**Background**

Owners of desktop CNC routers want to engrave and carve round work: pens, rings, table legs, small discs. Their machines have three straight axes and nothing to turn the work. We want a small CNC rotary axis that grips and turns the work, plus a tailstock for long work. Both stand on the router's own table.

**Goals**

- Turn without end, either way, at up to 150 rpm.
- Hold 1.7 N m at standstill and give 1.2 N m running.
- One full motor step turns the work by no more than 0.5 degrees.
- Grip and centre round work from 1 to 50 mm in diameter without a dial gauge.
- Turn work up to 80 mm in diameter and 1 kg, held at both ends.
- The tail centre travels 30 mm and presses with 150 N, worked by hand. It also takes 50 N across the axis from the cutter.

**Constraints**

- 1,200 sets a year, at a works cost of no more than 95 euros a set.
- Nothing may stand or sweep higher than 90 mm over the table, or it meets the gantry.
- Headstock: no more than 140 mm along the axis and 130 mm across, not counting the lead.
- Tailstock: no more than 115 mm along the axis with its centre withdrawn.
- Both units together: no more than 2 kg.
- The table has T-slots for M6 or M8 bolts. Their spacing differs between routers, as does the table's length.
- The work has 60 degree centre holes to DIN 332.
- The router's control has a spare two-phase stepper output: 24 V, 3 A supply, 1.7 A a phase.
- Indoor use, in wood dust and fine chips.

---

**How high the axis can stand**

Work of 80 mm needs 40 mm under the axis, and the gantry allows 90 mm in all. I put the axis at 44 mm: the work clears the table by 4 mm and its top reaches 84 mm.

That settles the bed. A common bed would line up the two units for the user, but a plate only 10 mm thick under the work lifts the axis to 54 mm and the top of the work to 94 mm. So there is no bed. Each unit has its own 10 mm foot and the table sets the work's length. The price is that the user must line the units up. Both feet are 94 mm wide and centred on the axis, so a straightedge along their sides does it without a dial gauge; how closely is to be tested.

I don't know the T-slot spacing, so the feet have open-ended slots, 9 mm wide. Bolts can stand from 78 mm apart outward on the headstock and from 74 mm on the tailstock, as far as the feet's 94 mm width allows. The headstock's front slots also have shallow spot faces. Its rear slots lie 17 mm ahead of the motor plate, so that the head of a 13 mm spanner, about 30 mm wide, passes the plate.

**Torque and step from a small motor**

A 42 mm stepper, 47 mm long, suits the 1.7 A output. It holds 0.45 N m and gives about 0.32 N m running. Driven directly, its 1.8 degree step is far too coarse. At 3:1 the step is 0.6 degrees and the holding torque 0.45 × 3 × 0.95 = 1.28 N m, so both fail. At 4:1 the step is 0.45 degrees, the holding torque 0.45 × 4 × 0.95 = 1.71 N m and the running torque 1.22 N m. More reduction would ask for more than the 600 rpm that 150 rpm at the spindle already needs, and a stepper's torque falls with speed.

A planetary gearbox in line with the spindle would do it, but the headstock reaches 91 mm ahead of the bearing block's rear face. The motor alone adds 47 mm and a gearbox about 30 mm, which makes 168 mm against 140 mm. I put the motor beside the block and join the two by a toothed belt behind them.

The belt is HTD 3M, 10 mm wide, on catalogue pulleys of 15 and 60 teeth. A 210 mm belt gives 43.3 mm between centres. The motor's side then stands 2.15 mm from the block, just enough for the 2 mm it slides in to slacken the belt. Five teeth mesh on the small pulley. The pull at stall is 0.45 N m / 7.16 mm = 63 N, against about 90 N that I allow with so few teeth. Each run is set to 30 N, which loads the motor's shaft with 2 × 30 × cos 30° = 52 N, 19 mm from its face. Motors of this size are commonly rated for only about 28 N at 20 mm, so this one must be chosen for its shaft as well. At stall the slack run loses 63 / 2 = 31 N and goes loose, so the belt could jump: the tension must rise a little, and the shaft must bear that too.

The motor's two inner screws lie behind the belt, where no key reaches them once it is on. They stand on wave washers and keep the motor flat while it slides; the two outer screws lock it.

An open belt can draw in a finger, so a fixed cover of 1 mm sheet encloses it and both pulleys. The large pulley's flanges reach 30.5 mm from the axis, and a motor plate 48 mm high would leave 6.5 mm of them bare above and below. The plate is therefore 66 mm high and closes the front. The cover stands on its rear face, held by four M4 × 40 screws, and clears the flanges by 1.5 mm and the spindle's end by 3 mm. Its corners are open by 3.5 mm, too little for a fingertip.

**Holding the work**

Collets centre well, but each covers a narrow range and small ones stop far short of 50 mm. A bought 50 mm three-jaw scroll chuck grips 0.6 to 26 mm, and 16 to 56 mm with its jaws reversed. An 80 mm chuck would leave 4 mm over the table before its jaws opened at all. The 50 mm chuck's jaws sweep a radius of 37 mm when fully open, so they pass 7 mm over the table, lower than the top of the foot. The foot therefore ends at 62 mm, 2 mm short of the jaws' teeth.

**A spindle without end play**

A 50 N cut at the jaw tops, 91 mm from the block's rear, meets two 6002 bearings whose centres are 36 mm apart. The front one takes 50 × 86.5 / 36 = 120 N, and up to 52 × 23.5 / 36 = 34 N more from the belt, little for its size. Stiffness matters more. Both bearings sit in one 32 mm bore, machined from the rear up to a 3 mm lip, so they share an axis. The motor plate clamps their outer rings and a spacer against the lip; the stack stands 0.03 mm proud so that the plate really presses on it. Thrust either way meets solid metal.

The inner rings are clamped between the spindle's shoulder and an M14 × 1 nut at 20 N m, with a steel spacer between them. That spacer is faced to its own set of bearings and comes out about 0.08 mm shorter than the outer one, which takes out the play. This costs a measurement and a third chucking for each spacer, but it lets me use ordinary sealed bearings instead of matched pairs.

The spindle is C45. The nut pulls 20 / (0.2 × 0.014) = 7.1 kN through the 12.5 mm thread relief, or 58 MPa. The large pulley stands against the nut, so the nut can't back off.

**Pressing with 150 N by hand**

A plain plunger would have the user push 150 N with one hand and lock it with the other. A screw does both. An M6 × 1 thread at 150 N needs about 0.10 N m, and its collar 0.08 N m more. On a handle at 13 mm radius that is 14 N. The thread is left-hand, so clockwise winds the centre out, and it locks itself.

The quill is 10.98 mm in an 11 mm sleeve. Keeping enough of it inside at full stroke is the hard part if the tailstock is to stay short. I let the sleeve run 6 mm into the handwheel's hub, which makes room for a 47.3 mm shank. At 30 mm out, 17.3 mm stay in and the tip is 54.5 mm ahead of the mouth. A 50 N cut then loads the mouth with 50 × 71.8 / 17.3 = 207 N, and the unlocked tip can move about 0.08 mm each way. An M3 screw in a groove keeps the quill from turning, ends its stroke and locks it.

Thrust passes from the screw's collar through a brass bush to the sleeve's closed end, so the handwheel and its nut carry none of it. A split block grips the sleeve with two M4 screws at 1.2 N m. More torque would pinch the quill.

The point turns with the work on two 696 bearings. Across the axis the front one sees 50 × 20.3 / 5 = 203 N, against a static rating of about 0.5 kN.

**Making 1,200 sets**

A die for a block might cost 15,000 euros, or 12.50 euros a set in the first year, and its bores would still need machining. The cost aim rules that out. Feet, blocks and motor plate are milled from 6061 bar and anodised; they are plain rectangles with holes from few sides. The belt's cover is cut and folded from 6061 sheet, with 2 mm bends, and needs no die either. Round pieces are turned from bar: free-cutting steel for sleeve, quill, handle axle and two of the spacers, 6061 for the outer spacer and handwheel, C45 for spindle and feed screw, brass for the bush and washer beside the sleeve's end wall, 100Cr6 for the point and phenolic for the handle. Only the spindle, quill and point are ground, and only the point is hardened. Chuck, motor, belt and pulleys are bought.

**Putting it together**

Dowels place each block on its foot and the motor plate on its block. The spindle enters from the rear with its front bearing on; its 27 mm collar passes the 28 mm lip. Spacers, rear bearing, plate and nut follow. The motor hangs on its inner screws, slid in. Pulleys and belt go on together, since the belt doesn't pass the flanges, and a new belt means pulling the pulleys. The chuck must be screwed on harder than 1.7 N m, because the axis drives both ways. It is tightened to 10 N m, with two bars in its body and a thin spanner on the spindle's nut. Loosening it then takes about 0.8 × 10 = 8 N m, and the motor slips long before that. The belt's cover hides that nut, so it goes on after the chuck, and comes off to change the chuck or the belt.

In the tailstock, feed screw, bush, sleeve and handwheel go together first and are clamped in the block. The quill, with its point, is wound in from the front.

Four motor wires are the only wiring, and none crosses a moving joint. They run from a keyed plug rated at 2 A to a four-pin connector rated at 5 A.

**Check against the brief**

- Endless turning: met. 150 rpm: to be tested, since torque falls toward 600 rpm at the motor.
- Torque: holding to be tested, running missed toward 150 rpm. By calculation it is 1.71 N m holding and 1.22 N m running at low speed, only about 1% over the targets, and less toward 150 rpm. The drag of the spindle's sealed, preloaded bearings helps to hold, but may use up the running torque's margin even at low speed. The motor must give 1.2 / (4 × 0.95) = 0.32 N m, and that drag on top, at 600 rpm on this supply; a longer one may meet the chuck or need a wider belt. At the rim of 80 mm work, 1.2 N m is only 30 N, so large work needs light cuts.
- Step: met, 0.45 degrees.
- Grip: met, 0.6 to 56 mm with the jaws reversed. The scroll centres the work without a dial gauge; its run-out is to be measured.
- Work of 80 mm: met, with 4 mm over the table, if the end in the chuck is no thicker than 56 mm. 1 kg adds only 10 N.
- Tail centre: 30 mm met; 150 N met at about 14 N on the handle; 50 N across met by the bearings' static rating, but their life under both loads together is to be tested. Lock the quill before cutting.
- Height: met, 84 mm at the top of 80 mm work; a fully open jaw reaches 81 mm.
- Headstock: met, 91 + 44 = 135 mm long with the cover's screws and 117 mm across with its plug.
- Tailstock: met, about 100 mm with the centre withdrawn.
- Mass: about 1.87 kg by estimate, with the belt's cover; to be weighed. Any heavier motor comes on top, and only 0.13 kg is left for it.
- T-slot bolts: M6 and M8 fit the slots, but not yet the front slots' spot faces. These are 13.5 mm wide and lie only at the slots' inner ends, so they take an M6 washer at about 78 mm apart and no 16 mm M8 washer. Slots along the axis must lie at least 78 mm apart and within the feet's 94 mm width; missed on other tables, which need clamps. These must come with the set, at some cost, and their room beside the motor has to be worked out. One rear bolt lies under the motor, with 12.8 mm of height for its nut.
- Centre holes: met, with a 60 degree point.
- Supply: met, one motor at 1.7 A a phase.
- Dust: to be tested. Only the bearings' own seals and a 0.5 mm gap round the collar keep it out of the spindle; the chuck's scroll and the quill's groove lie open, and dust can enter the belt's cover at its corners.
- Cost: not costed. Bought chuck and drive, bar stock and no casting dies serve it. Prices of the bought parts and times for machining and assembly must be summed against the 95 euros before release.

There is no brake or home switch. With the power off, the angle is lost.

The model that follows has none of these three changes yet. Next:

1. Raise the belt's tension a little, and choose the motor by its torque curve and the side load its shaft may take; release waits for both.
2. Pick the clamps and settle their room beside the motor; release waits for them as well.
3. Widen the spot faces for M8 washers and run them out to the foot's edge, or leave them out.

design.py (build123d, millimetres) builds the pieces and their assembly, and ends with product, the parts list, where each made piece names the folder of its shop programs. Its other words: bodies: what moves as one, the first standing still; joins: how the copies of a body hold; joints: a tree, each at 0 in the pose drawn; after: joints that move first; holds_by: the pair that keeps a setting, or hand, or load; flexible: thin and springy; stops: copies that meet at the end of a range; couples: gears, screws, belts and cables; cables: drawn only; order: each copy with the way it comes from, and how far; show: about six seconds of the product at work; stands: false if it is held, hung or bolted down; mounted: what a wall, door or bench holds; comes_out: pulls right out; yearly: how many are made in a year; spec: the ratings, loads, sizes and flows of such a product; drives: what moves each axis; tools: tool points with their payload. Part 1 of 2:

FILE: design.py
"""Belt-driven CNC rotary axis with a 50 mm three-jaw lever chuck, and its tailstock.

x runs along the spindle from the rear face of the bearing block. Round pieces are built about their own Z,
and their profiles are lists of (diameter, z), with a third number where the way to that point is an arc.
"""
import math

from build123d import *


CENTRE = 44                     # table to axis, both units
LEAD_IN = 0.5                   # chamfer on bores, seats and shaft ends
EDGE = 0.3                      # broken edge
PITCH = {3: 0.5, 4: 0.7, 5: 0.8, 6: 1, 14: 1}
CLEAR_D = {3: 3.4, 4: 4.5, 5: 5.5}
PRESS, SLIP = 0.02, 0.02        # a dowel's first hole is reamed so much smaller; a slip fit has so much play

# Feet: the open slots take M6 or M8 T-slot bolts
FOOT_SPAN, FOOT_T, SLOT_W = 94, 10, 9
HEAD_FOOT_L, HEAD_SLOT_X, HEAD_SLOT_Y = 62, (17, 52.5), 39      # a 13 mm spanner passes the motor plate
SPOT_FACE_D, SPOT_FACE_DEPTH = 13.5, 0.8
TAIL_SLOT_Y = 37
FOOT_SCREW, FOOT_SCREW_L, FOOT_TAP_DEPTH = 5, 16, 13.5      # ISO 4762 from below
FOOT_CBORE_D, FOOT_CBORE_DEPTH = 9.5, 5.5
DOWEL_D, DOWEL_L, DOWEL_IN = 3, 10, 6                       # ISO 2338, pressed 6 into the blocks
HEAD_SCREWS = [(x, y) for x in (16, 38) for y in (-13, 13)]
HEAD_DOWELS = [(12, 0), (42, 0)]

# Bearing block and motor plate
BLOCK_L, BLOCK_W, BLOCK_TOP = 48, 40, 68
MAIN_BEARING = (15, 32, 9)                                  # 6002-2RS
BORE_DEPTH, LIP_D = 45, 28                                  # one bore for both bearings, with a lip in front
BORE_D = MAIN_BEARING[1] + 0.01                             # H7: the outer rings slide in
# The motor plate clamps both outer rings and their spacer against the lip, so the spindle meets solid metal both ways.
NIP = 0.03                                                  # the outer spacer is faced until the stack stands so far proud
# The inner spacer is faced to the gap between the inner rings, pushed together over the outer spacer; their press fit then preloads them.
PRELOAD = 0.08                                              # it comes out about so much shorter, by both bearings' end play
FIT_STOCK, FIT_WITHIN = 0.5, 0.01                           # both spacers are turned long and fitted: a bearing may be 0.12 under its width
OUTER_SPACER_L = BORE_DEPTH + NIP - 2 * MAIN_BEARING[2]
SPACER_L = OUTER_SPACER_L - PRELOAD
SHOULDER_X = BORE_DEPTH - PRELOAD / 2
OUTER_RING_X = (BORE_DEPTH - MAIN_BEARING[2], -NIP)
INNER_RING_X = (OUTER_RING_X[0] - PRELOAD / 2, OUTER_RING_X[1] + PRELOAD / 2)
PLATE_T, PLATE_H, PLATE_REACH = 5, 66, 67.5                 # it also closes the front of the belt's cover
PLATE_SCREW, PLATE_SCREW_L, PLATE_TAP_DEPTH, CSK_D = 4, 12, 8.5, 9   # ISO 10642
PLATE_SCREWS = [(y, z) for y in (-14, 14) for z in (-17.5, 17.5)]    # from the axis
PLATE_DOWELS = [(0, -20), (0, 20)]

# Belt cover: folded sheet that stands on the plate's rear face
COVER_W, COVER_L, COVER_T, COVER_BEND, COVER_NOTCH = PLATE_H / 2 + PLATE_REACH, 35, 1, 2, 3.5
COVER_X, COVER_Y = -PLATE_T - COVER_L, (PLATE_REACH - PLATE_H / 2) / 2
COVER_SCREW, COVER_SCREW_L = 4, 40                          # ISO 4762, through the back and into the plate
COVER_SCREWS = [(y, z) for y in (-26, 60.5) for z in (-26, 26)]      # from the axis
TENSION = (-2, 1)                                           # the motor slides in, which gives the belt 3.5 of slack, and out

# Motor: NEMA 17 face, 31 square, 22 pilot, 5 shaft
MOTOR_Y = 43.3                                              # centre distance of a 210 mm belt
MOTOR_W, MOTOR_L, FRONT_CAP_L, REAR_CAP_L = 42.3, 47, 8, 10
CAP_CORNER_D, STACK_CORNER_D = 53.5, 50.5
MOTOR_SQUARE, MOTOR_SCREW, MOTOR_SCREW_L = 31, 3, 10
MOTOR_SCREWS = [(a * MOTOR_SQUARE / 2, b * MOTOR_SQUARE / 2) for a in (-1, 1) for b in (-1, 1)]
# The inner screws lie behind the belt: they stand on wave washers, and keep the motor flat while it slides.
# The outer ones lie beside the belt and lock it: they hold 360 N and 13 N m against the belt's 63 N and 1.2 N m.
INNER_SCREWS, OUTER_SCREWS = MOTOR_SCREWS[:2], MOTOR_SCREWS[2:]
MOTOR_WASHER_T, MOTOR_WASHER_ROOM = 0.5, 0.6
PILOT_D, PILOT_L, SHAFT_D, SHAFT_L, SHAFT_FLAT = 22, 2, 5, 22, 2
SEAT_PLAY = 0.01                                            # of both shafts in their pulleys
REAR_HOLE_D, TIE_CBORE_D, TIE_CBORE_DEPTH, TIE_L = 9, 6.2, 2.6, 39
LUG_W, LUG_REACH = 16, 23.5
STACK_END = MOTOR_L - REAR_CAP_L
MOTOR_BEARING, MOTOR_BEARING_Z = (5, 16, 5), (0.5, 39.5)    # 625ZZ
POLES, POLE_W, ROTOR_D, STATOR_BORE, COIL_ROOM_D = 8, 4, 25.8, 26, 37
COIL_R, COIL_BUILD = (14.5, 17.5), 2.4
SOCKET, SOCKET_X, SOCKET_Z = (14, 5.4), 18.6, 42            # JST PH, six ways
PLUG, PLUG_KEY = (12.8, 4.2), (4, 0.6)                      # the nose of a JST PHR-6
PLUG_HEAD, PLUG_L = (13.8, 4.5), 6.85
LEAD_PLUG_D, LEAD_PLUG_AT = 15, (4, 98)                     # GX12 on the table behind the motor

# Belt drive: catalogue HTD 3M pulleys of 15 and 60 teeth, and their belt (ISO 13050 H3M)
# Five teeth mesh on the small pulley, so the belt is rated at 80%, about 90 N; the motor pulls with 63 N at most.
BELT_PITCH, BELT_TEETH, BELT_W, BELT_X = 3, 70, 10, -19
BELT_BACK, BELT_CORD, BELT_TOOTH_R, BELT_TOOTH_H, BELT_FILLET = 1.23, 0.38, 0.86, 1.17, 0.25
MODULE, GROOVE_DEPTH, TIP_FILLET = BELT_PITCH / math.pi, 1.19, 0.3
TOOTH_FACE, FLANGE_T, FLARE, LIP_T = 11, 1.5, 12, 0.5
PULLEY_HALF = TOOTH_FACE / 2 + FLANGE_T + LIP_T
PULLEY_FRONT = BELT_X + PULLEY_HALF
LARGE = dict(teeth=60, groove_r=0.88, flank=9, bore=12, spigot=49.5, lip=50.8, stake=47.4, flange=61, hub=25, hub_end=-15.5, screw=4, screw_l=6, screw_z=-11.7)
SMALL = dict(teeth=15, groove_r=0.9, flank=15, bore=SHAFT_D, spigot=11, lip=11.8, stake=9, flange=18, hub=11, hub_end=14.5, screw=3, screw_l=3, screw_z=11.2)
STAKE_W, STAKE_DEPTH = 1.2, 0.5
SET_SCREW_ANGLES = (0, 90)

# Spindle
SPINDLE_REAR, SPINDLE_NOSE = -36, 63.5                      # the nose ends just behind the jaws' teeth
JOURNAL_D, WAIST_D, PULLEY_SEAT_D = MAIN_BEARING[0] + 0.005, 14.7, LARGE["bore"] - SEAT_PLAY
THREAD_D, RELIEF_D, RELIEF_W = 14, 12.5, 2                  # M14 x 1 at the nose and for the nut
SHOULDER_D, COLLAR_D, COLLAR_X = 20, 27, (46, 48.5)
REGISTER_D, REGISTER_L = 15, 2.5
NOSE_D = REGISTER_D - 0.01
NUT_T, NUT_AF = 7, 21                                       # the large pulley stands against the nut, so it can't back off
NUT_X = PULLEY_FRONT + NUT_T
FLAT_R, FLAT_X = 5.5, (-34, -27.5)
CENTRE_HOLE_D = 3
SPACER_D, SPACER_BORE, OUTER_SPACER_D = 19, 15.1, 31.9

# Chuck: a SANOU K01-50, bought whole; z counts from the rear face of its hub
CHUCK_X, CHUCK_ANGLE, CHUCK_D, CHUCK_BORE = COLLAR_X[1], 63, 50, 13
HUB_D, HUB_L, CHUCK_L, CHUCK_THREAD_END = 27, 18, 29.5, 16.5
HUB_PLAY = 0.05
CLIP_Z, CLIP_GROOVE_W, CLIP_GROOVE_D, CLIP_T = 4.5, 1.3, 25.6, 1.2     # DIN 471 27 x 1.2
BAR_HOLE_D, BAR_HOLE_CSK, BAR_HOLE_DEPTH, BODY_HOLE_Z = 5.2, 6.2, 7.5, 24
JAWS, JAW_SLOT_W, JAW_PLAY = 3, 8, 0.02
TONGUE_GAP, BACK_SLOT_W = 4.4, 8.2
GUIDE_Z, GUIDE_RELIEF_R = (2.7, 8.5), 0.3                   # the jaw's side grooves, from its back
SCROLL_Z = CLIP_Z + CLIP_GROOVE_W
SCROLL_BOSS_D, SCROLL_BOSS_L, SCROLL_FLOOR, SCROLL_L, SCROLL_CHAMFER = 40, 1.1, 9.5, 12.1, 1
SCROLL_D, KNURL_TEETH, KNURL_W, KNURL_DEPTH = 50.4, 124, 1, 0.5
SCROLL_HOLES, SCROLL_HOLE_Z, SCROLL_ANGLE = 6, 5.2, 30
SCROLL_PITCH, RIB_W, RIB_START, ARCS_A_TURN, RIB_ARCS = 4, 1.8, 14.8, 12, 25
JAW_W, JAW_L, JAW_NECK, JAW_LAND, JAW_HEEL, JAW_HEEL_L = JAW_SLOT_W - JAW_PLAY, 24, 4.2, 1, 2.4, 1.8
JAW_STEPS, JAW_H, STEP_R = [(17, 14.5), (9, 19.5)], 24.5, 10           # (crown from the tip, tread height)
SERRATION_W, SERRATION_DEPTH, SERRATIONS = 2, 1, (1.1, 3.5)  # vees on each step, above its tread
GRIP_GROOVE_W, GRIP_GROOVE_DEPTH, GRIP_GROOVES = 2.2, 1.3, (14.6, 18.3, 22)
GRIP_TAPER = 0.1                                            # degrees: ground under load, the faces lie flat once the jaws tip in their play
MARK_D, MARK_DEPTH, MARK_PITCH = 1, 0.3, 1.6                # one, two or three punch marks pair each jaw with its slot
JAW_TEETH, TOOTH_T, TOOTH_H, TOOTH_R, FIRST_TOOTH = 5, 2, 2.5, 11.5, 3.2
JAW_OPEN, JAW_MOST = 3.2, 13

# Tailstock: x counts from the front face of the clamp block
TAIL_X, TAIL_L, TAIL_W, TAIL_TOP, SLIT_W = 128, 28, 25, 64, 3
TAIL_SCREWS, TAIL_DOWELS = [(7, 0), (21, 0)], [(14, -8), (14, 8)]
CLAMP_SCREW, CLAMP_SCREW_L, CLAMP_X, CLAMP_Z, CLAMP_CBORE_D, CLAMP_CBORE_DEPTH = 4, 20, (6, 22), 58.4, 8, 4.5
SLEEVE_D, SLEEVE_PLAY, SLEEVE_BORE, SLEEVE_X, SLEEVE_L = 15, 0.02, 11, -5.5, 44.5
SPIGOT_D, SPIGOT_L = 13.2, 6                                # the sleeve runs on inside the handwheel's hub
END_WALL, BUSH_SEAT_D = 2, 8                                # its closed end takes the quill's thrust
BUSH_FLANGE_D, BUSH_FLANGE_T, BUSH_L = 10.4, 1, 2.9         # shut in between that wall and the feed screw's collar
SLEEVE_END = SLEEVE_L + SPIGOT_L
SLEEVE_FLOOR = SLEEVE_END - END_WALL
GUIDE_SCREW, GUIDE_SCREW_L, GUIDE_SCREW_Z = 3, 5, 3.2       # eased, it is the quill's key; tightened, it locks the quill
STROKE, QUILL_OUT, HEAD_D, HEAD_L = 30, 3, 19, 13
# The quill is ground and fills the sleeve: run right out, 17.3 of it stay in the bore and, unlocked, the point has 0.08 of play each way.
QUILL_PLAY = 0.02                                           # it still slides where the split clamp has closed the sleeve's bore
QUILL_D, QUILL_L = SLEEVE_BORE - QUILL_PLAY, SLEEVE_FLOOR - BUSH_FLANGE_T - 0.2
QUILL_NECK_D, QUILL_NECK_L = 10.6, 1.1                      # run-out for the grinding wheel
QUILL_CUP_D, QUILL_CUP_L = 9, 1.7                           # its end passes over the feed screw's collar
KEYWAY_W, KEYWAY_R = 3.1, 4.2
KEYWAY_END = GUIDE_SCREW_Z + STROKE + GUIDE_SCREW / 2
POINT_BEARING = (6, 15, 5)                                  # 696ZZ
POINT_SEAT_D = POINT_BEARING[1] + 0.01                      # H7: the outer rings stand still, and slide in
SNAP_LAND, SNAP_GROOVE_W, SNAP_GROOVE_D, SNAP_T, SNAP_WALL = 0.7, 0.6, 15.7, 0.5, 1.3     # the ring that closes the head
HEAD_RELIEF_D, HEAD_RELIEF_L, QUILL_BORE, QUILL_THREAD_L = 12.5, 0.4, 6.4, 12
POINT_D, POINT_BODY_L, POINT_TIP_D, POINT_ANGLE = 8.4, 6, 0.6, 60     # for a DIN 332 centre hole
POINT_SHANK_D = POINT_BEARING[0] + 0.004                    # k5: only the inner rings, which turn, are pressed
FEED_D, FEED_L, FEED_COLLAR_D, FEED_COLLAR_L, FEED_RELIEF_D = 6, 40, 8.5, 1.5, 4.6    # M6 x 1 left-hand
JOURNAL_BORE, FEED_JOURNAL_D = 6, 5.97
WASHER_D, WASHER_T, END_PLAY = 13, 0.5, 0.2
WHEEL_D, WHEEL_T, WHEEL_HUB_D, WHEEL_HUB_L, WHEEL_FILLET = 34, 4.5, 15.5, 5.5, 1.5
WHEEL_L = WHEEL_HUB_L + WHEEL_T
WHEEL_RECESS_D = SPIGOT_D + 0.3
SQUARE, SQUARE_PLAY, SQUARE_CORNER_D, SQUARE_PILOT_D = 4, 0.03, 5.4, 4.1     # DIN 79: the wheel sits on a square
STUD_D, STUD_L, WHEEL_NUT_AF, WHEEL_NUT_T = 4, 2.8, 7, 2.2  # and a thin nut draws it against the journal's shoulder
M4_RELIEF_D, M4_RELIEF_W = 3, 1.1
CRANK_R, CRANK_ANGLE, CRANK_SCREW = 13, 210, 4
HANDLE_D, HANDLE_L, HANDLE_TAPER_L, HANDLE_BORE, HANDLE_PLAY = 8.5, 18.5, 1.5, 5.5, 0.2
AXLE_D, AXLE_THREAD_L, AXLE_HEAD_D, AXLE_HEAD_L, AXLE_SLOT = 5.4, WHEEL_T, 7, 1.8, (1.191, 0.9)


def polar(radius, degrees):
    return radius * math.cos(math.radians(degrees)), radius * math.sin(math.radians(degrees))


def tan(degrees):
    return math.tan(math.radians(degrees))


def rod(d, z0, z1, c0=EDGE, c1=EDGE):
    """The outside of a cylinder with a chamfer at each end; negative chamfers suit a bore."""
    return [(d - 2 * c0, z0)] * bool(c0) + [(d, z0 + abs(c0)), (d, z1 - abs(c1))] + [(d - 2 * c1, z1)] * bool(c1)


def bore(d, z0, z1, c0=EDGE, c1=EDGE):
    return rod(d, z0, z1, -c0, -c1)


def half_section(outside, inside=None):
    """The sketch that is revolved about Z. Both profiles run toward +Z."""
    inside = inside or [(0, outside[0][1]), (0, outside[-1][1])]
    points = outside + inside[::-1] + outside[:1]
    with BuildSketch(Plane.XZ) as section:
        with BuildLine():
            for a, b in zip(points, points[1:]):
                start, end = (a[0] / 2, a[1]), (b[0] / 2, b[1])
                if len(b) > 2:
                    RadiusArc(start, end, b[2])
                elif math.dist(start, end) > 1e-6:
                    Line(start, end)
        make_face()
    return section.sketch


def radial(radius, z, degrees=0):
    """A plane on a round piece's side, facing outward."""
    return Plane(origin=(*polar(radius, degrees), z), x_dir=(0, 0, 1), z_dir=(*polar(1, degrees), 0))


def drilled(d, depth):
    """The tool shape of a blind hole with a 118 degree point, from z = 0 down."""
    with BuildPart(mode=Mode.PRIVATE) as hole:
        revolve(half_section([(0, -depth - d / 2 / tan(59)), (d, -depth), (d, 0)]), Axis.Z)
    return hole.part


def tap_drill_depth(d, depth):
    return depth + 2.5 * PITCH[d]


def tapped(d, depth):
    """The same for a blind tapped hole."""
    core, deep = d - PITCH[d], tap_drill_depth(d, depth)
    with BuildPart(mode=Mode.PRIVATE) as hole:
        revolve(half_section([(0, -deep - core / 2 / tan(59)), (core, -deep), (core, -depth), (d, -depth), (d, 0)]), Axis.Z)
    return hole.part


def reamed(d, depth):
    """The same for a dowel's blind hole, with its lead-in."""
    pilot, deep, d = d - 0.2, depth + 1, d - PRESS
    with BuildPart(mode=Mode.PRIVATE) as hole:
        revolve(half_section([(0, -deep - pilot / 2 / tan(59)), (pilot, -deep), (pilot, -depth), (d, -depth), (d, -EDGE), (d + 2 * EDGE, 0)]), Axis.Z)
    return hole.part


def underside(z=0):
    return Plane(origin=(0, 0, z), x_dir=(1, 0, 0), z_dir=(0, 0, -1))


# ---------------------------------------------------------------- frames

def foot(length, slot_x, slot_y, screws, dowels, spot_faces=()):
    with BuildPart() as part:
        with BuildSketch():
            Rectangle(length, FOOT_SPAN, align=(Align.MIN, Align.CENTER))
            with Locations([(x, side * (slot_y + SLOT_W)) for x in slot_x for side in (-1, 1)]):
                SlotCenterToCenter(2 * SLOT_W, SLOT_W, rotation=90, mode=Mode.SUBTRACT)
        extrude(amount=FOOT_T)
        if spot_faces:
            with Locations([(x, y, FOOT_T) for x, y in spot_faces]):
                Hole(SPOT_FACE_D / 2, SPOT_FACE_DEPTH)
        with Locations([underside().shift_origin((x, y, 0)) for x, y in screws]):
            CounterBoreHole(CLEAR_D[FOOT_SCREW] / 2, FOOT_CBORE_D / 2, FOOT_CBORE_DEPTH)
        with Locations([(x, y, FOOT_T) for x, y in dowels]):
            CounterSinkHole((DOWEL_D + SLIP) / 2, DOWEL_D / 2 + EDGE, counter_sink_angle=90)
    return part.part


SPOT_FACES = [(HEAD_SLOT_X[1], side * HEAD_SLOT_Y) for side in (-1, 1)]


def make_head_foot():
    return foot(HEAD_FOOT_L, HEAD_SLOT_X, HEAD_SLOT_Y, HEAD_SCREWS, HEAD_DOWELS, SPOT_FACES)


def make_tail_foot():
    return foot(TAIL_L, [TAIL_L / 2], TAIL_SLOT_Y, TAIL_SCREWS, TAIL_DOWELS)


BLOCK_BORE = bore(BORE_D, 0, BORE_DEPTH, LEAD_IN, 0) + bore(LIP_D, BORE_DEPTH, BLOCK_L, 0, 0)


def make_bearing_block():
    """The origin lies on the axis, in the rear face."""
    base = FOOT_T - CENTRE
    with BuildPart() as part:
        with Locations((0, 0, base)):
            Box(BLOCK_L, BLOCK_W, BLOCK_TOP - FOOT_T, align=(Align.MIN, Align.CENTER, Align.MIN))
        revolve(Plane.YZ * half_section(BLOCK_BORE), Axis.X, mode=Mode.SUBTRACT)
        for places, hole in ((HEAD_SCREWS, tapped(FOOT_SCREW, FOOT_TAP_DEPTH)), (HEAD_DOWELS, reamed(DOWEL_D, DOWEL_IN))):
            with Locations([underside(base).shift_origin((x, y, base)) for x, y in places]):
                add(hole, mode=Mode.SUBTRACT)
        for places, hole in ((PLATE_SCREWS, tapped(PLATE_SCREW, PLATE_TAP_DEPTH)), (PLATE_DOWELS, reamed(DOWEL_D, DOWEL_IN))):
            with Locations([Plane((0, y, z), z_dir=(-1, 0, 0)) for y, z in places]):
                add(hole, mode=Mode.SUBTRACT)
    return part.part


PILOT_SLOT_W = PILOT_D + 0.2


def make_motor_plate():
    """Drawn flat about the spindle's axis: X toward the motor, the countersunk rear face at z = 0."""
    with BuildPart() as part:
        with BuildSketch():
            with Locations((-PLATE_H / 2, 0)):
                Rectangle(COVER_W, PLATE_H, align=(Align.MIN, Align.CENTER))
            Circle(LIP_D / 2, mode=Mode.SUBTRACT)
            with Locations((MOTOR_Y + sum(TENSION) / 2, 0)):
                SlotCenterToCenter(TENSION[1] - TENSION[0], PILOT_SLOT_W, mode=Mode.SUBTRACT)
                with Locations(MOTOR_SCREWS):
                    SlotCenterToCenter(TENSION[1] - TENSION[0], CLEAR_D[MOTOR_SCREW], mode=Mode.SUBTRACT)
            with Locations(PLATE_DOWELS):
                Circle((DOWEL_D + SLIP) / 2, mode=Mode.SUBTRACT)
            with Locations(COVER_SCREWS):
                Circle(COVER_SCREW / 2, mode=Mode.SUBTRACT)
        extrude(amount=PLATE_T)
        with Locations([underside().shift_origin((x, y, 0)) for x, y in PLATE_SCREWS]):
            CounterSinkHole(CLEAR_D[PLATE_SCREW] / 2, CSK_D / 2, counter_sink_angle=90)
        chamfer(part.faces().sort_by(Axis.Z)[-1].edges(), EDGE)
    return part.part


def make_belt_cover():
    """Folded from sheet, with notched corners, and drawn about its own middle; z = 0 is the back's outer face."""
    with BuildPart() as part:
        for plane, width, length in ((Plane.XZ, COVER_W, PLATE_H), (Plane.YZ, PLATE_H, COVER_W)):
            with BuildSketch(plane):
                with Locations((0, COVER_L)):
                    RectangleRounded(width, 2 * COVER_L, COVER_BEND + COVER_T)
                    RectangleRounded(width - 2 * COVER_T, 2 * (COVER_L - COVER_T), COVER_BEND, mode=Mode.SUBTRACT)
                    Rectangle(width + 1, COVER_L + 1, align=(Align.CENTER, Align.MIN), mode=Mode.SUBTRACT)
            extrude(amount=length / 2 - COVER_NOTCH, both=True)
        with Locations([(y - COVER_Y, z, COVER_T) for y, z in COVER_SCREWS]):
            Hole(CLEAR_D[COVER_SCREW] / 2)
    return part.part


def make_clamp_block():
    """The origin lies on the axis, in the front face."""
    base, top = FOOT_T - CENTRE, TAIL_TOP - CENTRE
    with BuildPart() as part:
        with Locations((0, 0, base)):
            Box(TAIL_L, TAIL_W, top - base, align=(Align.MIN, Align.CENTER, Align.MIN))
        revolve(Plane.YZ * half_section(bore(SLEEVE_D, 0, TAIL_L)), Axis.X, mode=Mode.SUBTRACT)
        Box(TAIL_L, SLIT_W, top, align=(Align.MIN, Align.CENTER, Align.MIN), mode=Mode.SUBTRACT)
        with Locations([Plane((x, -TAIL_W / 2, CLAMP_Z - CENTRE), z_dir=(0, -1, 0)) for x in CLAMP_X]):
            Hole(CLAMP_SCREW / 2)
            CounterBoreHole(CLEAR_D[CLAMP_SCREW] / 2, CLAMP_CBORE_D / 2, CLAMP_CBORE_DEPTH, TAIL_W / 2)
            CounterSinkHole(CLAMP_CBORE_D / 2, CLAMP_CBORE_D / 2 + EDGE, 1, 90)
        for places, hole in ((TAIL_SCREWS, tapped(FOOT_SCREW, FOOT_TAP_DEPTH)), (TAIL_DOWELS, reamed(DOWEL_D, DOWEL_IN))):
            with Locations([underside(base).shift_origin((x, y, base)) for x, y in places]):
                add(hole, mode=Mode.SUBTRACT)
    return part.part


# ---------------------------------------------------------------- spindle

THREAD_CHAMFER = (THREAD_D - RELIEF_D) / 2
REAR_RELIEF_X = NUT_X + LEAD_IN
NOSE_RELIEF_X = CHUCK_X + REGISTER_L
WAIST_X = (MAIN_BEARING[2] + 1, OUTER_RING_X[0] - 1)
SPINDLE = [
    *rod(PULLEY_SEAT_D, SPINDLE_REAR, PULLEY_FRONT, LEAD_IN, 0),
    *rod(THREAD_D, PULLEY_FRONT, REAR_RELIEF_X, THREAD_CHAMFER, 0), *rod(RELIEF_D, REAR_RELIEF_X, REAR_RELIEF_X + RELIEF_W, 0, 0),
    *rod(JOURNAL_D, REAR_RELIEF_X + RELIEF_W, WAIST_X[0], EDGE, 0), (WAIST_D, WAIST_X[0] + 1), (WAIST_D, WAIST_X[1] - 1),
    *rod(JOURNAL_D, WAIST_X[1], SHOULDER_X, 0, 0), *rod(SHOULDER_D, SHOULDER_X, COLLAR_X[0], 0, 0), *rod(COLLAR_D, *COLLAR_X, EDGE, 0),
    *rod(NOSE_D, CHUCK_X, NOSE_RELIEF_X, 0, EDGE), *rod(RELIEF_D, NOSE_RELIEF_X, NOSE_RELIEF_X + RELIEF_W, 0, 0),
    *rod(THREAD_D, NOSE_RELIEF_X + RELIEF_W, SPINDLE_NOSE, 0, THREAD_CHAMFER)]
CENTRE_HOLE_L = CENTRE_HOLE_D / 2 / tan(30)


def make_spindle():
    centres = [(CENTRE_HOLE_D, SPINDLE_REAR), (0, SPINDLE_REAR + CENTRE_HOLE_L), (0, SPINDLE_NOSE - CENTRE_HOLE_L), (CENTRE_HOLE_D, SPINDLE_NOSE)]
    with BuildPart() as part:
        revolve(half_section(SPINDLE, centres), Axis.Z)
        with Locations([radial(FLAT_R, FLAT_X[0], a) for a in SET_SCREW_ANGLES]):
            Box(FLAT_X[1] - FLAT_X[0], PULLEY_SEAT_D, 2, align=(Align.MIN, Align.CENTER, Align.MIN), mode=Mode.SUBTRACT)
    return part.part


def ring(outside, inside):
    with BuildPart() as part:
        revolve(half_section(outside, inside), Axis.Z)
    return part.part


INNER_SPACER = rod(SPACER_D, 0, SPACER_L), bore(SPACER_BORE, 0, SPACER_L)
OUTER_SPACER = rod(OUTER_SPACER_D, 0, OUTER_SPACER_L), bore(LIP_D, 0, OUTER_SPACER_L)
NUT_SPACER = rod(SPACER_D, 0, INNER_RING_X[1] - NUT_X), bore(SPACER_BORE, 0, INNER_RING_X[1] - NUT_X)


def make_inner_spacer():
    return ring(*INNER_SPACER)


def make_outer_spacer():
    return ring(*OUTER_SPACER)


def make_nut_spacer():
    return ring(*NUT_SPACER)


# ---------------------------------------------------------------- bought: pulleys and belt

def tip_d(pulley):
    return pulley["teeth"] * MODULE - 2 * BELT_CORD


def pulley_teeth(pulley):
    """Round grooves whose flanks open outward, with rounded tips; a tooth stands on +X."""
    tip_r, teeth, groove_r = tip_d(pulley) / 2, pulley["teeth"], pulley["groove_r"]
    root = Vector(polar(groove_r, 90 + pulley["flank"]))
    mouth = root + Vector(polar(GROOVE_DEPTH, pulley["flank"]))
    with BuildSketch(mode=Mode.PRIVATE) as groove:
        Circle(groove_r)
        Polygon((root.X, -root.Y), (mouth.X, -mouth.Y), (mouth.X, mouth.Y), (root.X, root.Y), align=None)
    with BuildSketch(mode=Mode.PRIVATE) as outline:
        Circle(tip_r)
        with PolarLocations(tip_r - GROOVE_DEPTH + groove_r, teeth, 180 / teeth):
            add(groove.sketch, mode=Mode.SUBTRACT)
        fillet([v for v in outline.vertices() if math.hypot(v.X, v.Y) > tip_r - 0.01 and abs(v.Y) > 0.01], TIP_FILLET)
    return outline.sketch


def pulley_profile(pulley):
    """The core under the teeth, about their middle. A lip is rolled over each flange, and leaves a groove in the face."""
    spigot, lip, hub, hub_end, stake = (pulley[k] for k in ("spigot", "lip", "hub", "hub_end", "stake"))

    def end(with_hub):
        points = [(spigot, PULLEY_HALF - LIP_T), (lip, PULLEY_HALF - LIP_T), (lip, PULLEY_HALF)]
        if not with_hub or hub < stake:
            points += [(stake + STAKE_W, PULLEY_HALF), (stake, PULLEY_HALF - STAKE_DEPTH), (stake - STAKE_W, PULLEY_HALF)]
        return points + (rod(hub, PULLEY_HALF, abs(hub_end), 0, EDGE) if with_hub else [])

    return [(d, -z) for d, z in end(hub_end < 0)[::-1]] + end(hub_end > 0)


def timing_pulley(pulley):
    core = pulley_profile(pulley)
    with BuildPart() as part:
        revolve(half_section(core), Axis.Z)
        extrude(pulley_teeth(pulley), TOOTH_FACE / 2, both=True)
        revolve(half_section(bore(pulley["bore"], core[0][1], core[-1][1], LEAD_IN, LEAD_IN)), Axis.Z, mode=Mode.SUBTRACT)
        with Locations([radial(0, pulley["screw_z"], a) for a in SET_SCREW_ANGLES]):
            Cylinder(pulley["screw"] / 2, pulley["hub"], align=(Align.CENTER, Align.CENTER, Align.MIN), mode=Mode.SUBTRACT)
    return part.part


def make_large_pulley():
    return timing_pulley(LARGE)


def make_small_pulley():
    return timing_pulley(SMALL)


def flange_profile(pulley):
    """The face that guides the belt, and the back: flat to the tips of the teeth, then flared."""
    hole, knee, rim = pulley["spigot"], tip_d(pulley), pulley["flange"]
    rise, edge = (rim - knee) / 2 * tan(FLARE), FLANGE_T / math.cos(math.radians(FLARE))
    guide = [(hole, 0), (knee, 0), (rim, rise)]
    return guide, [(hole, FLANGE_T), (knee - 2 * FLANGE_T * tan(FLARE / 2), FLANGE_T), (rim, rise + edge)]


def make_large_flange():
    return ring(*flange_profile(LARGE))


def make_small_flange():
    return ring(*flange_profile(SMALL))


def belt_tooth():
    """A round tooth with its root fillets; the cords lie on x = 0, and the pulley toward -X."""
    land, crown, side = -BELT_CORD, -BELT_CORD - BELT_TOOTH_H + BELT_TOOTH_R, BELT_TOOTH_R
    with BuildSketch(mode=Mode.PRIVATE) as tooth:
        with BuildLine():
            CenterArc((crown, 0), side, 90, 90)
            Line((crown, side), (land - BELT_FILLET, side))
            CenterArc((land - BELT_FILLET, side + BELT_FILLET), BELT_FILLET, -90, 90)
            Polyline((land, side + BELT_FILLET), (0, side + BELT_FILLET), (0, 0), (crown - side, 0))
        make_face()
        mirror(about=Plane.XZ)
    return tooth.sketch


def make_belt():
    """Round the spindle at the origin and the motor on +X."""
    large, small = (p["teeth"] * MODULE / 2 for p in (LARGE, SMALL))
    leave = math.degrees(math.acos((large - small) / MOTOR_Y))
    wrap, span = large * math.radians(180 - leave), MOTOR_Y * math.sin(math.radians(leave))
    half = wrap + span + small * math.radians(leave)
    teeth = []
    for k in range(BELT_TEETH // 2 + 1):
        s = 2 * half * k / BELT_TEETH
        if s <= wrap:
            angle = 180 - math.degrees(s / large)
            at = Vector(polar(large, angle))
        elif s <= wrap + span:
            angle = leave
            at = Vector(polar(large, leave)) + Vector(polar(s - wrap, leave - 90))
        else:
            angle = math.degrees((half - s) / small)
            at = Vector(MOTOR_Y, 0) + Vector(polar(small, angle))
        teeth += [Location((at.X, side * at.Y), side * angle) for side in ((1, -1) if 0 < k < BELT_TEETH // 2 else (1,))]
    with BuildPart() as part:
        with BuildSketch():
            for offset, mode in ((BELT_BACK - BELT_CORD, Mode.ADD), (-BELT_CORD, Mode.SUBTRACT)):
                a, b = Vector(polar(large + offset, leave)), Vector(MOTOR_Y, 0) + Vector(polar(small + offset, leave))
                with BuildLine():
                    ThreePointArc(a, (-large - offset, 0), (a.X, -a.Y))
                    Line((a.X, -a.Y), (b.X, -b.Y))
                    ThreePointArc((b.X, -b.Y), (MOTOR_Y + small + offset, 0), b)
                    Line(b, a)
                make_face(mode=mode)
            with Locations(teeth):
                add(belt_tooth())
        extrude(amount=BELT_W / 2, both=True)
    return part.part


# ---------------------------------------------------------------- bought: the chuck

CHUCK_OUTSIDE = [
    *rod(HUB_D - HUB_PLAY, 0, CLIP_Z, EDGE, 0), *rod(CLIP_GROOVE_D, CLIP_Z, SCROLL_Z, 0, 0),
    *rod(HUB_D - HUB_PLAY, SCROLL_Z, HUB_L, 0, 0), *rod(CHUCK_D, HUB_L, CHUCK_L, SCROLL_CHAMFER, LEAD_IN)]
CHUCK_INSIDE = [
    *bore(REGISTER_D, 0, REGISTER_L + LEAD_IN, LEAD_IN, 0), *bore(THREAD_D, REGISTER_L + 2 * LEAD_IN, CHUCK_THREAD_END, 0, 0),
    *bore(CHUCK_BORE, CHUCK_THREAD_END, CHUCK_L, 0, EDGE)]
SLOT_FLOOR = SCROLL_Z + SCROLL_FLOOR
TONGUE_Z = (HUB_L + GUIDE_Z[0] + JAW_PLAY / 2, HUB_L + GUIDE_Z[1] - JAW_PLAY / 2)
BODY_HOLE_ANGLES = [(k + 0.5) * 360 / JAWS for k in range(JAWS)]


def bar_hole():
    with BuildPart(mode=Mode.PRIVATE) as hole:
        add(drilled(BAR_HOLE_D, BAR_HOLE_DEPTH))
        Cone(0, BAR_HOLE_CSK / 2, BAR_HOLE_CSK / 2, align=(Align.CENTER, Align.CENTER, Align.MAX))
    return hole.part


def marks(number, outermost):
    """Where the punch marks of a jaw or its slot lie."""
    return [outermost - k * MARK_PITCH for k in range(number)]


def make_chuck_body():
    with BuildPart() as part:
        revolve(half_section(CHUCK_OUTSIDE, CHUCK_INSIDE), Axis.Z)
        for width, low, high in ((BACK_SLOT_W, SLOT_FLOOR, TONGUE_Z[0]), (TONGUE_GAP, *TONGUE_Z), (JAW_SLOT_W, TONGUE_Z[1], CHUCK_L)):
            with BuildSketch(Plane.XY.offset(low)):
                with PolarLocations(0, JAWS):
                    Rectangle(CHUCK_D, width, align=(Align.MIN, Align.CENTER))
            extrude(amount=high - low, mode=Mode.SUBTRACT)
        with Locations([radial(CHUCK_D / 2, BODY_HOLE_Z, a) for a in BODY_HOLE_ANGLES]):
            add(bar_hole(), mode=Mode.SUBTRACT)
        tongue = (TONGUE_GAP + JAW_SLOT_W) / 4
        with Locations([Rot(0, 0, k * 360 / JAWS) * Pos(x, tongue, TONGUE_Z[1]) for k in range(JAWS) for x in marks(k + 1, CHUCK_D / 2 - 2)]):
            Hole(MARK_D / 2, MARK_DEPTH)
    return part.part


# The rib is a many-centred spiral. It starts where the groove meets the first jaw's teeth, to the nearest tooth.
ARC_ANGLE = 360 / ARCS_A_TURN
RIB_PHASE = ((RIB_START + SCROLL_PITCH / 2 - JAW_OPEN - FIRST_TOOTH) / SCROLL_PITCH * 360 - SCROLL_ANGLE) % 360


def spiral(offset=0, first=0, last=RIB_ARCS):
    """The arcs of the rib's middle line, or of a line so much further out: (centre, radius, first angle, last angle)."""
    step = SCROLL_PITCH / ARCS_A_TURN
    eccentric = step / 2 / math.sin(math.radians(ARC_ANGLE / 2))
    return [(Vector(polar(eccentric, RIB_PHASE + (k + 0.5) * ARC_ANGLE + 90)), RIB_START + offset + (k + 0.5) * step,
             RIB_PHASE + k * ARC_ANGLE, RIB_PHASE + (k + 1) * ARC_ANGLE) for k in range(first, last)]


SCROLL_OUTSIDE = rod(SCROLL_BOSS_D, 0, SCROLL_BOSS_L, 0, 0) + rod(SCROLL_D, SCROLL_BOSS_L, SCROLL_FLOOR, SCROLL_CHAMFER, SCROLL_CHAMFER)
SCROLL_HOLE_ANGLES = [k * 360 / SCROLL_HOLES for k in range(SCROLL_HOLES)]


def make_scroll_ring():
    with BuildPart() as part:
        revolve(half_section(SCROLL_OUTSIDE, bore(HUB_D, 0, SCROLL_FLOOR, EDGE, 0)), Axis.Z)
        with BuildSketch():
            with PolarLocations(SCROLL_D / 2, KNURL_TEETH, 180 / KNURL_TEETH):
                Polygon((-KNURL_DEPTH, 0), (0.05, -KNURL_W / 2), (0.05, KNURL_W / 2), align=None)
        extrude(amount=SCROLL_FLOOR, mode=Mode.SUBTRACT)
        with BuildSketch(Plane.XY.offset(SCROLL_FLOOR)):
            with BuildLine():
                for side in (-1, 1):
                    for centre, radius, start, end in spiral(side * RIB_W / 2):
                        CenterArc(centre, radius, start, end - start)
                (c0, r0, start, _), (c1, r1, _, end) = spiral()[0], spiral()[-1]
                CenterArc(c0 + Vector(polar(r0, start)), RIB_W / 2, start + 180, 180)
                CenterArc(c1 + Vector(polar(r1, end)), RIB_W / 2, end, 180)
            make_face()
        extrude(amount=SCROLL_L - SCROLL_FLOOR)
        with Locations([radial(SCROLL_D / 2, SCROLL_HOLE_Z, a) for a in SCROLL_HOLE_ANGLES]):
            add(bar_hole(), mode=Mode.SUBTRACT)
    return part.part


def jaw_outline():
    """Seen along the axis, from the tip: three tips of 120 degrees close on each other."""
    half = [(0, JAW_LAND / 2), ((JAW_W - JAW_LAND) / 2 * tan(30), JAW_W / 2), (JAW_L - JAW_HEEL_L, JAW_W / 2), (JAW_L, JAW_HEEL / 2)]
    return [(x, -y) for x, y in half] + half[::-1]


def jaw_teeth(number):
    """Each jaw's teeth lie a third of a pitch further out. They are convex on both sides: reversed, jaws 1 and 3 swap slots."""
    return [FIRST_TOOTH + ((number - 1) / JAWS + k) * SCROLL_PITCH for k in range(JAW_TEETH)]


def jaw(number):
    """X runs outward from the tip; the back, where the teeth stand, is z = 0."""
    with BuildPart() as part:
        with BuildSketch():
            Polygon(jaw_outline(), align=None)
        extrude(amount=JAW_H)
        for crown, tread in JAW_STEPS:
            with BuildSketch(Plane.XY.offset(tread)):
                with Locations((crown - STEP_R / 2, 0)):
                    Rectangle(JAW_L, JAW_W + 1, align=(Align.MIN, Align.CENTER))
                with Locations((crown - STEP_R, 0)):
                    Circle(STEP_R, mode=Mode.SUBTRACT)
            extrude(amount=JAW_H, mode=Mode.SUBTRACT)
            for z in SERRATIONS:
                with BuildSketch(Plane((crown - STEP_R, 0, tread + z), x_dir=(*polar(1, -45), 0), z_dir=(*polar(1, -135), 0))):
                    Polygon((STEP_R - SERRATION_DEPTH, 0), (STEP_R + 0.05, -SERRATION_W / 2), (STEP_R + 0.05, SERRATION_W / 2), align=None)
                revolve(axis=Axis((crown - STEP_R, 0, 0), (0, 0, 1)), revolution_arc=90, mode=Mode.SUBTRACT)
        with BuildSketch(Plane.XZ):
            Polygon((-1, 0), (JAW_H * tan(GRIP_TAPER), 0), (0, JAW_H), (-1, JAW_H), align=None)
            with Locations([(0, z) for z in GRIP_GROOVES]):
                Polygon((0, -GRIP_GROOVE_W / 2), (GRIP_GROOVE_DEPTH, 0), (0, GRIP_GROOVE_W / 2), align=None)
        extrude(amount=JAW_W, both=True, mode=Mode.SUBTRACT)
        with BuildSketch(Plane.YZ):
            with Locations([(side * (JAW_NECK + JAW_W) / 2, sum(GUIDE_Z) / 2) for side in (-1, 1)]):
                Rectangle(JAW_W, GUIDE_Z[1] - GUIDE_Z[0])
            with Locations([(side * (JAW_NECK + GUIDE_RELIEF_R) / 2, z) for side in (-1, 1) for z in GUIDE_Z]):
                Circle(GUIDE_RELIEF_R)
        extrude(amount=JAW_L, mode=Mode.SUBTRACT)
        with Locations([Plane((x, JAW_NECK / 2, sum(GUIDE_Z) / 2), z_dir=(0, 1, 0)) for x in marks(number, JAW_L * 2 / 3)]):
            Hole(MARK_D / 2, MARK_DEPTH)
        with BuildSketch(mode=Mode.PRIVATE) as tooth:
            Rectangle(TOOTH_T + 1, JAW_W)
            for side in (-1, 1):
                with Locations((side * (TOOTH_R - TOOTH_T / 2), 0)):
                    Circle(TOOTH_R, mode=Mode.INTERSECT)
        with BuildSketch():
            with Locations([(x, 0) for x in jaw_teeth(number)]):
                add(tooth.sketch)
        extrude(amount=-TOOTH_H)
    return part.part


def make_jaw_1():
    return jaw(1)


def make_jaw_2():
    return jaw(2)


def make_jaw_3():
    return jaw(3)


# ---------------------------------------------------------------- tailstock

REAMED_END, REAMER_STOCK = SLEEVE_FLOOR - 0.5, 0.2          # the reamer stops short of the floor, beside the bush's flange
SLEEVE_OUTSIDE = rod(SLEEVE_D - SLEEVE_PLAY, 0, SLEEVE_L) + rod(SPIGOT_D, SLEEVE_L, SLEEVE_END, 0, EDGE)
SLEEVE_INSIDE = [*bore(SLEEVE_BORE, 0, REAMED_END, EDGE, 0), *bore(SLEEVE_BORE - REAMER_STOCK, REAMED_END, SLEEVE_FLOOR, 0, 0),
                 *bore(BUSH_SEAT_D, SLEEVE_FLOOR, SLEEVE_END, EDGE, 0)]


def make_sleeve():
    with BuildPart() as part:
        revolve(half_section(SLEEVE_OUTSIDE, SLEEVE_INSIDE), Axis.Z)
        with Locations(radial(0, GUIDE_SCREW_Z)):
            Cylinder(GUIDE_SCREW / 2, SLEEVE_D, align=(Align.CENTER, Align.CENTER, Align.MIN), mode=Mode.SUBTRACT)
    return part.part


SNAP_Z = -HEAD_L + SNAP_LAND
SEAT_START = SNAP_Z + SNAP_GROOVE_W
SEAT_END = SEAT_START + 2 * POINT_BEARING[2]
QUILL_CUP_Z = QUILL_L - QUILL_CUP_L
QUILL_THREAD_Z = QUILL_CUP_Z - QUILL_THREAD_L
QUILL_OUTSIDE = rod(HEAD_D, -HEAD_L, 0, 0.8, LEAD_IN) + rod(QUILL_NECK_D, 0, QUILL_NECK_L, 0, 0) + rod(QUILL_D, QUILL_NECK_L, QUILL_L, 0, EDGE)
QUILL_SEAT = bore(POINT_SEAT_D, -HEAD_L, SEAT_END, EDGE, 0) + bore(HEAD_RELIEF_D, SEAT_END, SEAT_END + HEAD_RELIEF_L, 0, 0)
KEYWAY_START = GUIDE_SCREW_Z - GUIDE_SCREW / 2 - 1.2


def make_quill():
    """z = 0 is the head's shoulder."""
    inside = [*QUILL_SEAT, *bore(QUILL_BORE, SEAT_END + HEAD_RELIEF_L, QUILL_THREAD_Z, 0, 0),
              *bore(FEED_D, QUILL_THREAD_Z + (QUILL_BORE - FEED_D) / 2 / tan(59), QUILL_CUP_Z, 0, 0), *bore(QUILL_CUP_D, QUILL_CUP_Z, QUILL_L, 0, 0)]
    with BuildPart() as part:
        revolve(half_section(QUILL_OUTSIDE, inside), Axis.Z)
        revolve(half_section(rod(SNAP_GROOVE_D, SNAP_Z, SEAT_START, 0, 0)), Axis.Z, mode=Mode.SUBTRACT)
        with BuildSketch(radial(KEYWAY_R, (KEYWAY_START + KEYWAY_END) / 2)):
            SlotOverall(KEYWAY_END - KEYWAY_START, KEYWAY_W)
        extrude(amount=QUILL_D / 2 - KEYWAY_R, mode=Mode.SUBTRACT)
    return part.part


POINT_L = POINT_BODY_L + (POINT_D - POINT_TIP_D) / 2 / tan(POINT_ANGLE / 2)
POINT = [(POINT_TIP_D, -POINT_L), *rod(POINT_D, -POINT_BODY_L, 0, 0, 0), *rod(POINT_SHANK_D, 0, 2 * POINT_BEARING[2], 0, EDGE)]


def make_point():
    """z = 0 is the shoulder, which bears on the front bearing's inner ring."""
    return ring(POINT, None)


WHEEL_SEAT_Z = BUSH_FLANGE_T + END_WALL + WASHER_T + END_PLAY
STUD_Z = WHEEL_SEAT_Z + WHEEL_L - SPIGOT_L
SQUARE_END, FEED_END = STUD_Z - M4_RELIEF_W, STUD_Z + STUD_L
FEED_TIP = -FEED_COLLAR_L - FEED_L
FEED_SCREW = [
    *rod(FEED_D, FEED_TIP, -FEED_COLLAR_L - RELIEF_W, (FEED_D - FEED_RELIEF_D) / 2, 0), *rod(FEED_RELIEF_D, -FEED_COLLAR_L - RELIEF_W, -FEED_COLLAR_L, 0, 0),
    *rod(FEED_COLLAR_D, -FEED_COLLAR_L, 0, EDGE, 0), *rod(FEED_JOURNAL_D, 0, WHEEL_SEAT_Z, 0, 0), *rod(SQUARE_CORNER_D, WHEEL_SEAT_Z, SQUARE_END, 0, EDGE),
    *rod(M4_RELIEF_D, SQUARE_END, STUD_Z, 0, 0), *rod(STUD_D, STUD_Z, FEED_END, 0, LEAD_IN)]


def make_feed_screw():
    """z = 0 is the collar's thrust face."""
    with BuildPart() as part:
        revolve(half_section(FEED_SCREW), Axis.Z)
        with BuildSketch(Plane.XY.offset(WHEEL_SEAT_Z)):
            Circle(FEED_COLLAR_D / 2)
            Rectangle(SQUARE - SQUARE_PLAY, SQUARE - SQUARE_PLAY, mode=Mode.SUBTRACT)
        extrude(amount=SQUARE_END - WHEEL_SEAT_Z, mode=Mode.SUBTRACT)
    return part.part


BUSH = rod(BUSH_FLANGE_D, 0, BUSH_FLANGE_T, EDGE, 0) + rod(BUSH_SEAT_D - SLIP, BUSH_FLANGE_T, BUSH_L, 0, EDGE), bore(JOURNAL_BORE, 0, BUSH_L, EDGE, 0)
WASHER = rod(WASHER_D, 0, WASHER_T, 0, 0), bore(JOURNAL_BORE + 0.1, 0, WASHER_T, 0, 0)


def make_rear_bush():
    """z = 0 is the flange's face, on which the feed screw's collar runs."""
    return ring(*BUSH)


def make_thrust_washer():
    return ring(*WASHER)


WHEEL = ([*rod(WHEEL_HUB_D, 0, WHEEL_HUB_L - WHEEL_FILLET, EDGE, 0), (WHEEL_HUB_D + 2 * WHEEL_FILLET, WHEEL_HUB_L, WHEEL_FILLET),
          *rod(WHEEL_D, WHEEL_HUB_L, WHEEL_L, 0.6, 0.6)], bore(WHEEL_RECESS_D, 0, SPIGOT_L, EDGE, 0) + bore(SQUARE_PILOT_D, SPIGOT_L, WHEEL_L, 0, 0))


def make_handwheel():
    with BuildPart() as part:
        revolve(half_section(*WHEEL), Axis.Z)
        with BuildSketch():
            Rectangle(SQUARE, SQUARE)
        extrude(amount=WHEEL_L, mode=Mode.SUBTRACT)
        with Locations((CRANK_R, 0, WHEEL_L)):
            Hole(CRANK_SCREW / 2)
    return part.part


HANDLE = [*rod(HANDLE_D, 0, HANDLE_L - HANDLE_TAPER_L, EDGE, 0), (AXLE_HEAD_D, HANDLE_L)], bore(HANDLE_BORE, 0, HANDLE_L, 0, 0)
AXLE_L = HANDLE_L + HANDLE_PLAY
AXLE_END = AXLE_L + AXLE_HEAD_L
AXLE = [*rod(CRANK_SCREW, -AXLE_THREAD_L, -M4_RELIEF_W, LEAD_IN, 0), *rod(M4_RELIEF_D, -M4_RELIEF_W, 0, 0, 0),
        *rod(AXLE_D, 0, AXLE_L, 0, 0), *rod(AXLE_HEAD_D, AXLE_L, AXLE_END - 1, 0, 0), (AXLE_HEAD_D - 2, AXLE_END, -1)]


def make_handle():
    return ring(*HANDLE)


def make_handle_axle():
    """A slotted shoulder screw; z = 0 seats on the wheel."""
    with BuildPart() as part:
        revolve(half_section(AXLE), Axis.Z)
        with Locations((0, 0, AXLE_END)):
            Box(AXLE_HEAD_D, AXLE_SLOT[0], 2 * AXLE_SLOT[1], mode=Mode.SUBTRACT)
    return part.part


# ---------------------------------------------------------------- bought: the motor, with its face at z = 0 and its shaft toward -Z

def motor_outline(corner_d):
    with BuildSketch(mode=Mode.PRIVATE) as outline:
        Rectangle(MOTOR_W, MOTOR_W)
        Circle(corner_d / 2, mode=Mode.INTERSECT)
        with Locations(MOTOR_SCREWS):
            Circle(MOTOR_SCREW / 2, mode=Mode.SUBTRACT)
    return outline.sketch


def make_motor_front_cap():
    seat = MOTOR_BEARING_Z[0]
    with BuildPart() as part:
        extrude(motor_outline(CAP_CORNER_D), FRONT_CAP_L)
        revolve(half_section(rod(PILOT_D, -PILOT_L, 0, EDGE, 0)), Axis.Z)
        revolve(half_section(bore(REAR_HOLE_D, -PILOT_L, seat - 1, 0, 0) + bore(12, seat - 1, seat, 0, 0) + bore(MOTOR_BEARING[1], seat, FRONT_CAP_L, 0, 0)), Axis.Z, mode=Mode.SUBTRACT)
        revolve(half_section(rod(COIL_ROOM_D, 3, FRONT_CAP_L, 0, 0), bore(PILOT_D, 3, FRONT_CAP_L, 0, 0)), Axis.Z, mode=Mode.SUBTRACT)
    return part.part


def make_motor_stator():
    with BuildPart() as part:
        with BuildSketch(mode=Mode.PRIVATE) as slots:
            Circle(COIL_ROOM_D / 2)
            Circle(COIL_R[0] - 0.2, mode=Mode.SUBTRACT)
            with PolarLocations(0, POLES):
                Rectangle(MOTOR_W, POLE_W, align=(Align.MIN, Align.CENTER), mode=Mode.SUBTRACT)
            with PolarLocations(COIL_R[0] - 1, POLES, 180 / POLES):
                Rectangle(3, 2)
            Circle(STATOR_BORE / 2)
        with BuildSketch(Plane.XY.offset(FRONT_CAP_L)):
            add(motor_outline(STACK_CORNER_D))
            add(slots.sketch, mode=Mode.SUBTRACT)
        extrude(amount=STACK_END - FRONT_CAP_L)
    return part.part


def make_motor_winding():
    """A coil on each pole, and the ring of their links."""
    stack = STACK_END - FRONT_CAP_L
    with BuildPart() as part:
        revolve(half_section(*(rod(2 * COIL_R[0] + d, STACK_END + 1.5, STACK_END + 3.5, 0, 0) for d in (4, 2))), Axis.Z)
        with BuildSketch(*[radial(COIL_R[0], FRONT_CAP_L + stack / 2, k * 360 / POLES) for k in range(POLES)]):
            RectangleRounded(stack + 2 * COIL_BUILD, POLE_W + 2 * COIL_BUILD, COIL_BUILD)
            Rectangle(stack, POLE_W, mode=Mode.SUBTRACT)
        extrude(amount=COIL_R[1] - COIL_R[0])
    return part.part


WAVE_WASHER_Z, WAVE_WASHER_T = MOTOR_BEARING_Z[1] + MOTOR_BEARING[2], 0.5


def make_motor_rear_cap():
    floor = WAVE_WASHER_Z + WAVE_WASHER_T
    with BuildPart() as part:
        with BuildSketch(Plane.XY.offset(STACK_END)):
            add(motor_outline(CAP_CORNER_D))
            Rectangle(LUG_REACH, LUG_W, align=(Align.MIN, Align.CENTER))
        extrude(amount=REAR_CAP_L)
        chamfer(part.faces().sort_by(Axis.Z)[-1].outer_wire().edges(), LEAD_IN)
        revolve(half_section(bore(MOTOR_BEARING[1], STACK_END, floor, 0, 0) + bore(REAR_HOLE_D, floor, MOTOR_L, 0, EDGE)), Axis.Z, mode=Mode.SUBTRACT)
        revolve(half_section(rod(COIL_ROOM_D, STACK_END, floor - 1, 0, 0), bore(PILOT_D, STACK_END, floor - 1, 0, 0)), Axis.Z, mode=Mode.SUBTRACT)
        with Locations([(x, y, MOTOR_L) for x, y in MOTOR_SCREWS]):
            Hole(TIE_CBORE_D / 2, TIE_CBORE_DEPTH)
        with BuildSketch(radial(SOCKET_X - 1, SOCKET_Z)):
            Rectangle(SOCKET[1], SOCKET[0])
        extrude(amount=LUG_REACH, mode=Mode.SUBTRACT)
    return part.part

def make_motor_rotor():
    """Two cups of fifty teeth, half a tooth apart, with the magnet between them."""
    middle, cup = (FRONT_CAP_L + STACK_END) / 2, (STACK_END - FRONT_CAP_L) / 2 - 1.5
    with BuildPart() as part:
        revolve(half_section(rod(SHAFT_D - SEAT_PLAY, -SHAFT_L, -PILOT_L, EDGE, 0) + rod(SHAFT_D, -PILOT_L, WAVE_WASHER_Z + 1, 0, EDGE)), Axis.Z)
        with Locations((0, 0, middle)):
            Cylinder(ROTOR_D / 2 - 2, 2)
        for side in (-1, 1):
            with BuildSketch(Plane.XY.offset(middle + side)):
                Circle(ROTOR_D / 2)
                with PolarLocations(ROTOR_D / 2, 50, side * 1.8):
                    Rectangle(1.4, 0.9, mode=Mode.SUBTRACT)
            extrude(amount=side * cup)
        with Locations(radial(SHAFT_FLAT, -PILOT_L - 2)):
            Box(SHAFT_L, SHAFT_D, 2, align=(Align.MAX, Align.CENTER, Align.MIN), mode=Mode.SUBTRACT)
    return part.part


def make_tie_screw():
    with BuildPart() as part:
        revolve(half_section([*rod(MOTOR_SCREW, -TIE_L, 0, EDGE, 0), (5.6, 0), (5.6, 1.1), (3.2, 2.3, -2.5)]), Axis.Z)
        with BuildSketch(Plane.XY.offset(1)):
            Rectangle(3, 0.7)
            Rectangle(0.7, 3)
        extrude(amount=2, mode=Mode.SUBTRACT)
    return part.part


def plug_outline(x, tight=0):
    with BuildSketch(radial(x, SOCKET_Z), mode=Mode.PRIVATE) as outline:
        Rectangle(PLUG[1] + tight, PLUG[0] + tight)
        with Locations((PLUG[1] / 2, 0)):
            Rectangle(2 * PLUG_KEY[1], PLUG_KEY[0])
    return outline.sketch


def make_motor_socket():
    with BuildPart() as part:
        with BuildSketch(radial(SOCKET_X, SOCKET_Z)):
            Rectangle(SOCKET[1], SOCKET[0])
        extrude(amount=LUG_REACH - SOCKET_X)
        extrude(plug_outline(SOCKET_X + 1), LUG_REACH, mode=Mode.SUBTRACT)
    return part.part


def make_motor_plug():
    with BuildPart() as part:
        extrude(plug_outline(SOCKET_X + 1, 0.06), PLUG_L)
        with BuildSketch(radial(SOCKET_X + 1 + PLUG_L, SOCKET_Z)):
            Rectangle(PLUG_HEAD[1], PLUG_HEAD[0])
        extrude(amount=-1.5)
    return part.part


def make_lead_plug():
    """GX12, four pins: cable clamp, shell and coupling nut."""
    with BuildPart() as part:
        revolve(half_section(rod(9, 0, 7, LEAD_IN, 0) + rod(12, 7, 21, 1, 0) + rod(LEAD_PLUG_D, 21, 28) + rod(9, 28, 32, 0, EDGE)), Axis.Z)
        with Locations((0, 0, 32)):
            with PolarLocations(2.4, 4, 45):
                Hole(0.5, 5)
            with Locations((4.5, 0)):
                Hole(0.8, 4)
    return part.part


# ---------------------------------------------------------------- bought: standard parts

def bearing_rings(size, shoulder):
    d, outer, width = size
    return ring(rod(shoulder, 0, width, 0, 0), bore(d, 0, width, 0, 0)), ring(rod(outer, 0, width), bore(shoulder + 0.1, 0, width, 0, 0))


def socket_screw(profile, key, top, depth):
    with BuildPart() as part:
        revolve(half_section(profile), Axis.Z)
        with BuildSketch(Plane.XY.offset(top)):
            RegularPolygon(key / 2, 6, major_radius=False)
        extrude(amount=-depth, mode=Mode.SUBTRACT)
    return part.part


def cap_screw(d, length):
    head, key = {3: (5.5, 2.5), 4: (7, 3), 5: (8.5, 4)}[d]
    return socket_screw(rod(d, -length, 0, 0.12 * d, 0) + rod(head, 0, d, 0, 0.1 * d), key, d, 0.55 * d)


def countersunk_screw(d, length):
    return socket_screw(rod(d, -length, -0.62 * d, 0.1 * d, 0) + [(2.24 * d, 0)], 2.5, 0, 0.44 * d)


def set_screw(d, length):
    return socket_screw(rod(d, -length, 0, 0.12 * d, 0), d / 2, 0, 0.39 * length)
